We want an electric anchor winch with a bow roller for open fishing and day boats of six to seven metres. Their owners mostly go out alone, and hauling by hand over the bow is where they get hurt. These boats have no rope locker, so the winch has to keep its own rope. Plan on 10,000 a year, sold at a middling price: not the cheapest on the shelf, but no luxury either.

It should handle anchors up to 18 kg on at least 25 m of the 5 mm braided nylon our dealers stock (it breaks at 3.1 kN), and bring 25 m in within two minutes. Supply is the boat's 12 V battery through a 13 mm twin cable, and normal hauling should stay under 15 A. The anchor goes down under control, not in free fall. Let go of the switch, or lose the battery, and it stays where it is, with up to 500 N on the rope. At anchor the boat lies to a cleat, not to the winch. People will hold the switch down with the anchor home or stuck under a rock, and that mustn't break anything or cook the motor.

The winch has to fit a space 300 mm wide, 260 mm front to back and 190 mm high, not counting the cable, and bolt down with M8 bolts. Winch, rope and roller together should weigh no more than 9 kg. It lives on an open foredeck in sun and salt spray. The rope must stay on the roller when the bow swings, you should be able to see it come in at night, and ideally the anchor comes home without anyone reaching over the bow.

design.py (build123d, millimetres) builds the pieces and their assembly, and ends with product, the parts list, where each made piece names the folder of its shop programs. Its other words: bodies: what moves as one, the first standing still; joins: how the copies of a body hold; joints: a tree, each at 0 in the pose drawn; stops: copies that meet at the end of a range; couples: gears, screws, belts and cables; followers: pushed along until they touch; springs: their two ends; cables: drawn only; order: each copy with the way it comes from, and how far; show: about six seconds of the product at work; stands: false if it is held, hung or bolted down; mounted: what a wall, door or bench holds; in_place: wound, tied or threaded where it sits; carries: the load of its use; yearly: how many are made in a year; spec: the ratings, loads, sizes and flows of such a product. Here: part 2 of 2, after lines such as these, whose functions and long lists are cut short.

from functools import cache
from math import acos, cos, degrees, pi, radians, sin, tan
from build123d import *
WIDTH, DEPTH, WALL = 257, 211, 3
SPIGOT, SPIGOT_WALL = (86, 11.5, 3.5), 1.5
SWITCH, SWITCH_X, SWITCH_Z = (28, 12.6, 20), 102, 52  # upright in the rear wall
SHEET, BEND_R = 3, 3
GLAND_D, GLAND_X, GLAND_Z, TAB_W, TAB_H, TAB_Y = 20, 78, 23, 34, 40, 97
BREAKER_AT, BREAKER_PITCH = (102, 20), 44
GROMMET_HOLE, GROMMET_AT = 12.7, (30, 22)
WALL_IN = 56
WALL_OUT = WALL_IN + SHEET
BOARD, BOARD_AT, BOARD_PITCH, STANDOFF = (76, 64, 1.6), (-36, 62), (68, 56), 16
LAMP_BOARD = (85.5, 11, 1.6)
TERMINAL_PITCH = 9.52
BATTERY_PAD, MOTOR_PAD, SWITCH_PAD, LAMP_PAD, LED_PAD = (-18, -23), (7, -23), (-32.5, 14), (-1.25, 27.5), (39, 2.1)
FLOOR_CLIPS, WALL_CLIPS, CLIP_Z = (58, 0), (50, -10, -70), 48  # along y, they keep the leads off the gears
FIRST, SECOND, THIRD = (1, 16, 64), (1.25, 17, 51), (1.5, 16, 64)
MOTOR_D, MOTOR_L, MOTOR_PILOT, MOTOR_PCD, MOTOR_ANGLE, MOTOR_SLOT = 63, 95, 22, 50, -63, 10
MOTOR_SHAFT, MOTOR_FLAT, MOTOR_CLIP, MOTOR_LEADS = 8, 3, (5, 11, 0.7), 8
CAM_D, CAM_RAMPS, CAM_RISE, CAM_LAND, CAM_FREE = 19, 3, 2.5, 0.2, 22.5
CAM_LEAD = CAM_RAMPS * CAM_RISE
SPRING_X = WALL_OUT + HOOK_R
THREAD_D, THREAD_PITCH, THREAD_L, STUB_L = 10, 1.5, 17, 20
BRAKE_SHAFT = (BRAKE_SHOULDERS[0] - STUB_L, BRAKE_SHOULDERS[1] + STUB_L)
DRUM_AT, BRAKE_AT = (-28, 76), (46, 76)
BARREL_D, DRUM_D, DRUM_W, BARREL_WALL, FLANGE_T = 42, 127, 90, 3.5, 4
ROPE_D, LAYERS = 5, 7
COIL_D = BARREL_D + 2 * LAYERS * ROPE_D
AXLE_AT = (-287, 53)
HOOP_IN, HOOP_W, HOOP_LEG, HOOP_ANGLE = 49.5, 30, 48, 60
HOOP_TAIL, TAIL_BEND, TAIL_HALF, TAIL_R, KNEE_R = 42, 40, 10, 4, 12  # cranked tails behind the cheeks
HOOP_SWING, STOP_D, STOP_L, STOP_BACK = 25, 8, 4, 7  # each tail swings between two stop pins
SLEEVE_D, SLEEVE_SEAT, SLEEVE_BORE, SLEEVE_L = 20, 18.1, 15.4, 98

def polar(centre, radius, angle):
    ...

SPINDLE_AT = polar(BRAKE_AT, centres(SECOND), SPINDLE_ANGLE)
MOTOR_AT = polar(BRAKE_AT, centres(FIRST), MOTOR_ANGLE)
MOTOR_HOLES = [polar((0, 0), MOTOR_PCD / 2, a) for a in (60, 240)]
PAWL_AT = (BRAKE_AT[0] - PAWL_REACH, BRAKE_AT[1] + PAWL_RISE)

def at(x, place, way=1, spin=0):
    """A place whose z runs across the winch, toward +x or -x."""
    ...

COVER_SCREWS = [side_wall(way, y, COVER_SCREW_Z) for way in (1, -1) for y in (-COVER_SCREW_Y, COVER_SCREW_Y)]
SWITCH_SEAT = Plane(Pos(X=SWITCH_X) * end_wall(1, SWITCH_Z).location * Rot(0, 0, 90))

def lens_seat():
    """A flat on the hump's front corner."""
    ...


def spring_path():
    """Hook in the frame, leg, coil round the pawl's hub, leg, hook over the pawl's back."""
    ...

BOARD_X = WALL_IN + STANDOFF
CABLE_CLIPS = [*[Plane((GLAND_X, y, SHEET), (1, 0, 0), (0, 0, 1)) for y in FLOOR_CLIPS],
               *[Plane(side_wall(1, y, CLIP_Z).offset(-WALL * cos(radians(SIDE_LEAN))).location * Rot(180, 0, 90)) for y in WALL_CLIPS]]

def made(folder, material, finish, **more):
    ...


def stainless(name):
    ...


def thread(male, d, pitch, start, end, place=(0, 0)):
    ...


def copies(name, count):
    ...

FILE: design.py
def hinge(name, place, on="frame", **more):
    return {"name": name, "type": "hinge", "on": on, "moves": name, "at": [0, *place], "axis": [1, 0, 0], **more}


def put(way, travel, *names):
    return {"put": list(names), "from": way, "travel": travel}


def wire(d, colour, *points):
    """A lead along the frame through points."""
    spots = [Vector(p) for p in points]
    ways = [(b - a).normalized() for a, b in zip([spots[0], *spots], [*spots[1:], spots[-1]])]
    return {"d": d, "finish": colour, "through": [["frame", p, way] for p, way in zip(spots, ways)]}

def pad(place, across=0, up=0, above=8):
    """A point over a terminal of the control board."""
    return BOARD_X + above, BOARD_AT[0] + place[0] + across, BOARD_AT[1] + place[1] + up


def through(clip, across):
    """Two points of a lead that runs forward through a cable clip."""
    middle = CABLE_CLIPS[clip].from_local_coords((across, 0, 4))
    return middle + (0, 6, 0), middle - (0, 6, 0)


LEFT, RIGHT, AHEAD, BEHIND, BELOW, ABOVE = [-1, 0, 0], [1, 0, 0], [0, -1, 0], [0, 1, 0], [0, 0, -1], [0, 0, 1]
BLUE, RED, BLACK = "#1485e8 plastic", "red plastic", "black plastic"
# 4000 rpm unloaded winds 20 m/min at the mean layer; 0.3 N m rated gives 12 N m at the drum. It would stall at 1.5 N m and 52 A.
# The clutch nut is set so that a homed or fouled anchor slips the clutch first, at 38 N m on the drum and 32 A:
# 710 N on the full drum, 1600 N on the bare one. A snatch on the rope slips it too. The drive is sized for a third more.
MOTOR = "sealed DC motor IP65 with flying leads, 12 V 100 W 3200 rpm, 63 x 95"
MOST_TORQUE = 50
BARE_PULL, FULL_PULL = [round(2000 * MOST_TORQUE / d, -1) for d in (BARREL_D + ROPE_D, COIL_D - ROPE_D)]
RATIO = FIRST[2] * SECOND[2] * THIRD[2] / (FIRST[1] * SECOND[1] * THIRD[1])
ROLLER_RATIO = (COIL_D - ROPE_D) / (SLEEVE_D + ROPE_D)
ROPE_RUN = [(-32.5, *polar(DRUM_AT, (COIL_D - ROPE_D) / 2, 104)), (-16, *polar(AXLE_AT, (SLEEVE_D + ROPE_D) / 2, 104)), (-16, -365, 41), (-16, -425, 14)]
BREAKER_IN, BREAKER_OUT = [(BREAKER_AT[0], BREAKER_AT[1] + y, SHEET + 24) for y in (8, -8)]
MOTOR_END = WALL_IN - MOTOR_L - 4

product = {
    "name": "Electric anchor winch with bow roller",
    "yearly": 10000,
    "pieces": {
        "Cover": made("cover", "ASA", BLACK),
        "Lens": made("lens", "PC", "clear"),
        "Label": made("label", "PET", "#2a2a2e plastic"),
        "Lamp board": made("lamp_board", "FR4", "white plastic"),
        "Control board": made("control_board", "FR4", "green plastic"),
        "Base": made("base", "mild steel S235", "black paint"),
        "Frame": made("frame", "mild steel S235", "black paint"),
        "Tie rod": made("tie_rod", "stainless steel 316", "stainless steel"),
        "Guard": made("guard", "steel DC01", "black paint"),
        "Spindle": made("spindle", "stainless steel 316", "stainless steel", set=True),
        "Pawl pin": made("pawl_pin", "stainless steel 316", "stainless steel", set=True),
        "Motor pinion": made("motor_pinion", "sintered steel", "zinc steel"),
        "Brake wheel": made("brake_wheel", "sintered steel", "zinc steel"),
        "Cam collar": made("cam_collar", "sintered steel", "zinc steel"),
        "Brake shaft": made("brake_shaft", "stainless steel 316", "stainless steel",
                            threads=[thread(True, THREAD_D, THREAD_PITCH, end, end + way * THREAD_L) for end, way in zip(BRAKE_SHAFT, (1, -1))]),
        "Brake disc": made("brake_disc", "sintered steel", "zinc steel"),
        "Friction washer": made("friction_washer", "bakelite", "brown plastic"),  # a phenolic friction compound
        "Ratchet": made("ratchet", "stainless steel 420", "stainless steel"),
        "Pawl": made("pawl", "stainless steel 420", "stainless steel"),
        "Pawl spring": made("pawl_spring", "stainless spring steel 301", "stainless steel"),
        "Clutch disc": made("clutch_disc", "sintered stainless steel", "stainless steel"),
        "Brake pinion": made("brake_pinion", "sintered steel", "zinc steel"),
        "Compound gear": made("compound_gear", "sintered steel", "zinc steel"),
        "Drum gear": made("drum_gear", "sintered steel", "zinc steel"),
        "Drum shaft": made("drum_shaft", "stainless steel 316", "stainless steel"),
        "Drum": made("drum", "PA6-GF30", BLACK),
        "Bracket": made("bracket", "mild steel S235", "black paint"),
        "Stop pin": made("stop_pin", "mild steel S235", "black paint"),
        "Hoop": made("hoop", "mild steel S235", "black paint"),
        "Roller half": made("roller_half", "PA6", BLACK),
        "Sleeve": made("sleeve", "brass C360", "brass"),
        "Spacer": made("spacer", "stainless steel 316", "stainless steel"),
        "Motor": {"bought": MOTOR, "finish": "black paint", "grams": 1050,
                  "threads": [thread(False, 5, 0.8, 0, -9, p) for p in MOTOR_HOLES]},
        "Motor shaft": {"bought": MOTOR, "finish": "steel"},
        "Rope": {"bought": "braided nylon rope 5 mm x 30.5 m, 3.1 kN", "material": "PA6", "finish": BLUE, "grams": 480},
        "Switch": {"bought": "sealed rocker switch (on)-off-(on) 12 V 10 A", "finish": BLACK, "grams": 12},
        "Breaker": {"bought": "sealed self-resetting circuit breaker 12 V 15 A with terminal boots", "finish": BLACK, "grams": 25},
        "Cable gland": {"bought": "cable gland M20x1.5 for 10 to 14 mm cable", "material": "PA6", "finish": BLACK, "threads": [thread(True, GLAND_D, 1.5, 0, -10)]},
        "Gland nut": {"bought": "gland lock nut M20x1.5", "material": "PA6", "finish": BLACK, "threads": [thread(False, GLAND_D, 1.5, 0, 6)]},
        "Cable clip": {"bought": "self-adhesive outdoor cable clip 19 x 19", "material": "PA6", "finish": BLACK},
        "Bush": {"bought": "oil-filled flanged bush 12 x 16 x 6", "material": "sintered bronze", "finish": "bronze"},
        "Drum bush": {"bought": "oil-filled flanged bush 20 x 24 x 6", "material": "sintered bronze", "finish": "bronze"},
        "Gear bush": {"bought": "wrapped bronze bush ISO 3547 10 x 12 x 15", "material": "phosphor bronze", "finish": "bronze"},
        "Grommet": {"bought": "nylon snap bushing 12.7 x 9.5 for sheet to 3.2 mm", "material": "PA6", "finish": BLACK},
        "Disc spring": {**stainless("disc spring 28 x 10.2 x 0.8, 1.75 high when free"), "material": "stainless spring steel 301"},
        "Clutch washer": stainless("large washer ISO 7093 M10"),
        "Stud": stainless("STUD M6x16"),
        "Breaker stud": stainless("STUD M4x12"),
        "Cover standoff": stainless("STANDOFF M5x8"),
        "Standoff": stainless("STANDOFF M3x16"),
        "Clip": stainless("DIN6799 9"),
        "Motor clip": stainless("DIN6799 5"),
        "Pawl clip": stainless("DIN6799 7"),
        "Spindle clip": stainless("DIN6799 8"),
        "Frame nut": stainless("ISO7040 M6"),
        "Breaker nut": stainless("ISO10511 M4"),
        **dict.fromkeys(["Axle nut", "Brake nut", "Clutch nut"], stainless("ISO7040 M10")),
        "Axle washer": stainless("ISO7089 M10"),
        "Axle bolt": stainless("ISO4017 M10x130"),
        "Board screw": stainless("ISO7045 M3x6 with locking patch"),
        **dict.fromkeys(["Tie screw", "Motor screw", "Cover screw"], stainless("ISO7045 M5x10 with locking patch")),
    },
    "bodies": {
        "frame": ["Base-1"],
        "motor": ["Motor shaft-1", "Motor pinion-1", "Motor clip-1"],
        "brake": ["Brake shaft-1", "Brake disc-1", "Friction washer-1", "Cam collar-1", "Brake nut-1",
                  *copies("Clutch disc", 2), *copies("Disc spring", 2), "Clutch washer-1", "Clutch nut-1"],
        "wheel": ["Brake wheel-1", "Friction washer-2"],
        "clutch": ["Brake pinion-1", "Friction washer-3"],
        "ratchet": ["Ratchet-1"],
        "pawl": ["Pawl-1"],
        "compound": ["Compound gear-1", "Gear bush-1"],
        "drum": ["Drum shaft-1", "Drum-1", "Rope-1", "Drum gear-1", "Clip-1", "Clip-2"],
        "roller": ["Sleeve-1", *copies("Roller half", 2)],
        "hoop": ["Hoop-1"],
    },

    "joins": [
        *[[c, "Base-1", "press"] for c in copies("Stud", 4) + copies("Breaker stud", 2) + copies("Cover standoff", 4)],
        *[[c, "Frame-1", "press"] for c in ["Drum bush-1", *copies("Bush", 3), *copies("Standoff", 4)]],  # the bushes on a mandrel, which keeps their bore
        *[[c, "Frame-1", "stake"] for c in ("Spindle-1", "Pawl pin-1")],
        # The linings are bonded to the coated pieces, and rub on stainless ones only
        *[[c, backing, "glue"] for c, backing in zip(copies("Friction washer", 3), ("Brake disc-1", "Brake wheel-1", "Brake pinion-1"))],
        *[[c, "Base-1" if k < len(FLOOR_CLIPS) else "Cover-1", "glue"] for k, c in enumerate(copies("Cable clip", len(CABLE_CLIPS)))],
        *[[c, "Sleeve-1", "press"] for c in copies("Roller half", 2)],
        *[[c, "Bracket-1", "weld"] for c in copies("Stop pin", 4)],  # resistance welds, in a jig on the axle holes
        ["Gear bush-1", "Compound gear-1", "press"], ["Rope-1", "Drum-1", "linked"], ["Grommet-1", "Frame-1", "snap"],
        ["Lens-1", "Cover-1", "glue"], ["Lamp board-1", "Lens-1", "glue"], ["Label-1", "Cover-1", "glue"], ["Switch-1", "Cover-1", "snap"],
    ],

    "joints": [
        hinge("motor", MOTOR_AT), hinge("brake", BRAKE_AT, holds_by=["Pawl-1", "Ratchet-1"]),
        hinge("ratchet", BRAKE_AT, "brake", holds_by=["Ratchet-1", "Friction washer-1"]),
        hinge("wheel", BRAKE_AT, "brake", type="screw", pitch=CAM_LEAD, range=[0, CAM_FREE], holds_by="load"),
        hinge("clutch", BRAKE_AT, "brake", holds_by=["Friction washer-3", "Clutch disc-1"]),
        hinge("pawl", PAWL_AT, range=[0, 9]),  # the teeth lift it about 6 degrees; beyond that only its spring checks it
        hinge("compound", SPINDLE_AT), hinge("drum", DRUM_AT),
        hinge("roller", AXLE_AT),
        hinge("hoop", AXLE_AT, range=[-HOOP_SWING, 0]),  # the anchor's shank lifts it, and its weight brings it back
    ],
    "stops": [{"joint": "hoop", "at": 0, "between": ["Hoop-1", "Stop pin-2"]}, {"joint": "hoop", "at": -HOOP_SWING, "between": ["Hoop-1", "Stop pin-4"]},
              {"joint": "wheel", "at": 0, "between": ["Friction washer-2", "Ratchet-1"]}, {"joint": "wheel", "at": CAM_FREE, "between": ["Brake wheel-1", "Cam collar-1"]}],
    "couples": [
        {"follows": "brake", "drive": "motor", "ratio": -FIRST[1] / FIRST[2], "between": ["Brake wheel-1", "Motor pinion-1"]},
        {"follows": "compound", "drive": "brake", "ratio": -SECOND[1] / SECOND[2], "between": ["Compound gear-1", "Brake pinion-1"]},
        {"follows": "drum", "drive": "compound", "ratio": -THIRD[1] / THIRD[2], "between": ["Drum gear-1", "Compound gear-1"]},
    ],
    "followers": [{"joint": "pawl", "between": ["Pawl-1", "Ratchet-1"], "toward": -1}],
    "springs": [{"copy": "Pawl spring-1", **{end: [body, (at(SPRING_X, PAWL_AT) * Pos(spring_path().vertices().sort_by(Axis.Z)[k])).position]
                                             for end, body, k in (("from", "frame", 0), ("to", "pawl", -1))}}],
    "cables": [
        wire(ROPE_D, BLUE, *ROPE_RUN),
        # twin 10 AWG cable from a fused 12 V supply, gripped by the gland: plus through the breaker, minus straight to the board
        wire(13, "black rubber", (GLAND_X, TAB_Y + 45, GLAND_Z), (GLAND_X, TAB_Y - 12, GLAND_Z)),
        wire(4.2, RED, (GLAND_X + 2.4, TAB_Y - 12, GLAND_Z), (GLAND_X + 2.4, 74, 14), *through(0, 2.4), (88, 40, 14), (96, 36, 36), (102, 30, 38), BREAKER_IN),
        wire(4.2, RED, BREAKER_OUT, (102, 6, 42), (100, -12, 30), (90, -42, 11), pad(BATTERY_PAD, 0, -20), pad(BATTERY_PAD)),
        wire(4.2, BLACK, (GLAND_X - 2.4, TAB_Y - 12, GLAND_Z), (GLAND_X - 2.4, 74, 14), *through(0, -2.4), *through(1, -2.4), (79, -30, 8),
             *[pad(BATTERY_PAD, TERMINAL_PITCH, up) for up in (-20, 0)]),
        # motor leads, behind the guard and through the grommet
        *[wire(3.5, colour, (MOTOR_END, MOTOR_AT[0], MOTOR_AT[1] + MOTOR_LEADS * (k - 0.5)), (-50, 54, 28 + 8 * k), (-42, 32, 16 + 5 * k),
               *[(x, GROMMET_AT[0], GROMMET_AT[1] - 2 + 4 * k) for x in (30, WALL_IN - 8, WALL_OUT + 5)], (77, 4, 15 + 4 * k),
               *[pad(MOTOR_PAD, k * TERMINAL_PITCH, up) for up in (4 * k - 22, 0)]) for k, colour in enumerate((RED, BLACK))],
        # switch leads (down, common, up), clipped along the cover; their slack hangs ahead of the board, and lets it lift right off
        *[wire(1.8, colour, SWITCH_SEAT.from_local_coords((9 * k - 9, 0, -SWITCH[2] - 8)), (112, 64, CLIP_Z - 4 + 4 * k),
               *[p for clip in (2, 3, 4) for p in through(clip, 2 * k)], (112, -86 + 2 * k, 34), (108, -86 + 2 * k, 16), (90, -86 + 2 * k, 16), (96, -86 + 2 * k, 48),
               pad(SWITCH_PAD, -6, 2.5 * k, 20), pad(SWITCH_PAD, 0, 2.5 * k)) for k, colour in enumerate(("yellow plastic", RED, "green plastic"))],
        # lamp leads, bedded in sealant under the roof and down to the front clip, which keeps their slack from the brake
        *[wire(1.6, colour, *[lens_seat().from_local_coords((LED_PAD[0], LED_PAD[1] * (1 - 2 * k), -z)) for z in (SPIGOT[2] + LAMP_BOARD[2], 9)],
               (48, -54, 150 - 2 * k), (55, -38, 152 - 2 * k), (57.5, -24 - 2 * k, 146), (59, -20 - 2 * k, 138), (68, -26 - 2 * k, 137),
               (100, -40 - 2 * k, 129), (113, -48 - 2 * k, 112), (118, -54 - 2 * k, 64), *through(4, -2 - 2 * k), (110, -86 + 2 * k, 62), (106, -80 + 2 * k, 104), (102, -58, 118 - 2 * k),
               pad(LAMP_PAD, 2.5 * k, 0, 22), pad(LAMP_PAD, 2.5 * k)) for k, colour in enumerate((RED, BLACK))],
    ],
    "order": [
        {"put": ["Base-1"]}, put(BELOW, 20, *copies("Stud", 4), *copies("Breaker stud", 2)), put(ABOVE, 10, *copies("Cable clip", 2)),
        put(COVER_SCREWS[0].z_dir, 12, "Cover standoff-1", "Cover standoff-2"), put(COVER_SCREWS[2].z_dir, 12, "Cover standoff-3", "Cover standoff-4"),
        {"group": "motor", "steps": [{"put": ["Motor-1", "Motor shaft-1"]}, put(RIGHT, 15, "Motor pinion-1"), put(AHEAD, 15, "Motor clip-1")]},
        {"group": "frame", "steps": [
            {"put": ["Frame-1"]}, put(LEFT, 12, "Spindle-1"), put(RIGHT, 12, "Pawl pin-1"),
            put(LEFT, 12, "Drum bush-1", "Bush-1"), put(RIGHT, 12, "Bush-2", "Bush-3"), put(LEFT, 20, *copies("Standoff", 4)),
            {"put": ["@motor"], "path": [[-4, 0, 0], [0, 80, 0]]}, put(RIGHT, 20, *copies("Motor screw", 2)), put(RIGHT, 15, "Grommet-1")]},
        put(ABOVE, 40, "@frame"), put(ABOVE, 140, "Guard-1"), put(ABOVE, 20, *copies("Frame nut", 4)),
        put(BEHIND, 60, "Tie rod-1"), put(LEFT, 15, "Tie screw-1"), put(RIGHT, 15, "Tie screw-2"),
        put(RIGHT, 20, "Pawl spring-1"), put(RIGHT, 20, "Pawl-1"), put(ABOVE, 15, "Pawl clip-1"),
        put(AHEAD, 140, "Drum-1"), put(LEFT, 150, "Drum shaft-1"), put(LEFT, 25, "Drum gear-1"), put(AHEAD, 20, "Clip-1", "Clip-2"),
        *[{"group": name, "steps": [{"put": [backing]}, put(way, 20, fitted)]} for name, backing, way, fitted in (
            ("disc", "Brake disc-1", RIGHT, "Friction washer-1"), ("wheel", "Brake wheel-1", LEFT, "Friction washer-2"),
            ("pinion", "Brake pinion-1", RIGHT, "Friction washer-3"), ("compound", "Compound gear-1", LEFT, "Gear bush-1"))],
        put(RIGHT, 220, "Brake shaft-1"), put(RIGHT, 50, "@disc"),
        put(RIGHT, 45, "Ratchet-1"),
        put(RIGHT, 40, "@wheel"), put(RIGHT, 30, "Cam collar-1"), put(RIGHT, 20, "Brake nut-1"),
        put(LEFT, 50, "Clutch disc-1"), put(LEFT, 45, "@pinion"), put(LEFT, 30, "@compound"), put(AHEAD, 20, "Spindle clip-1"), put(LEFT, 30, "Clutch disc-2"),
        *[put(LEFT, 25, c) for c in (*copies("Disc spring", 2), "Clutch washer-1", "Clutch nut-1")],
        put(ABOVE, 30, "Breaker-1"), put(ABOVE, 20, *copies("Breaker nut", 2)), put(BEHIND, 15, "Cable gland-1"), put(AHEAD, 10, "Gland nut-1"),
        put(RIGHT, 20, "Control board-1"), put(RIGHT, 65, *copies("Board screw", 4)),
        {"put": ["Rope-1"], "in_place": "wound"},
        {"group": "lamp", "steps": [{"put": ["Lens-1"]}, put(-lens_seat().z_dir, 10, "Lamp board-1")]},
        {"group": "cover", "steps": [{"put": ["Cover-1"]}, put(lens_seat().z_dir, 15, "@lamp"), put(SWITCH_SEAT.z_dir, 35, "Switch-1"), put(AHEAD, 5, "Label-1"),
                                     put(LEFT, 10, *copies("Cable clip", 5)[2:])]},
        put(ABOVE, 150, "@cover"),
        put(COVER_SCREWS[0].z_dir, 15, "Cover screw-1", "Cover screw-2"), put(COVER_SCREWS[2].z_dir, 15, "Cover screw-3", "Cover screw-4"),
        {"group": "roller", "steps": [
            {"put": ["Sleeve-1"]}, put(LEFT, 35, "Roller half-1"), put(RIGHT, 35, "Roller half-2"),
            put([0, *polar((0, 0), 1, 180 - HOOP_ANGLE)], 80, "Hoop-1"), put(RIGHT, 110, "Spacer-1")]},
        put(ABOVE, 20, "Bracket-1"), put(RIGHT, 10, "Stop pin-1", "Stop pin-3"), put(LEFT, 10, "Stop pin-2", "Stop pin-4"),
        put([0, *polar((0, 0), 1, 180 - HOOP_ANGLE + TAIL_BEND)], 90, "@roller"),
        put(LEFT, 10, "Axle washer-1"), put(LEFT, 135, "Axle bolt-1"), put(RIGHT, 20, "Axle washer-2"), put(RIGHT, 20, "Axle nut-1"),
    ],
    # Lowering, the ratchet stands against the pawl and the linings slip; raising, it turns with the shaft
    "show": [
        {"light": True, "seconds": 0.4},  # the lamp burns only while the motor runs
        {"move": {"motor": -360 * RATIO, "ratchet": -360 * RATIO * FIRST[1] / FIRST[2], "roller": 360 * ROLLER_RATIO}, "seconds": 2.2, "steady": True},
        {"move": {"motor": 0, "roller": 0}, "seconds": 2.2, "steady": True},
        {"move": {"hoop": -HOOP_SWING}, "seconds": 0.6},
        {"move": {"hoop": 0}, "seconds": 0.6},
    ],
    # The rope turns a right angle over the roller
    "carries": [{"on": ["Sleeve-1"], "newtons": 280, "way": [0, 1, -1]}, {"on": ["Drum-1"], "newtons": 200, "way": AHEAD}],
    "stands": False,
    "mounted": ["Base-1", "Bracket-1"],
    "spec": {"volts": 12, "watts": 140, "grams": 7000, "size": [WIDTH, None, 165],
             "loads": [{"joint": "drum", "newton_metres": MOST_TORQUE}, {"on": "Drum-1", "newtons": BARE_PULL, "way": AHEAD},
                       {"on": "Sleeve-1", "newtons": round(BARE_PULL * 2**0.5, -1), "way": [0, 1, -1]}, {"joint": "hoop", "newtons": FULL_PULL}],
             "work": [{"drive": "motor", "by": "motor", "out": "drum", "newtons": 200 * (COIL_D - ROPE_D) / 2, "rated": 300}]},
}
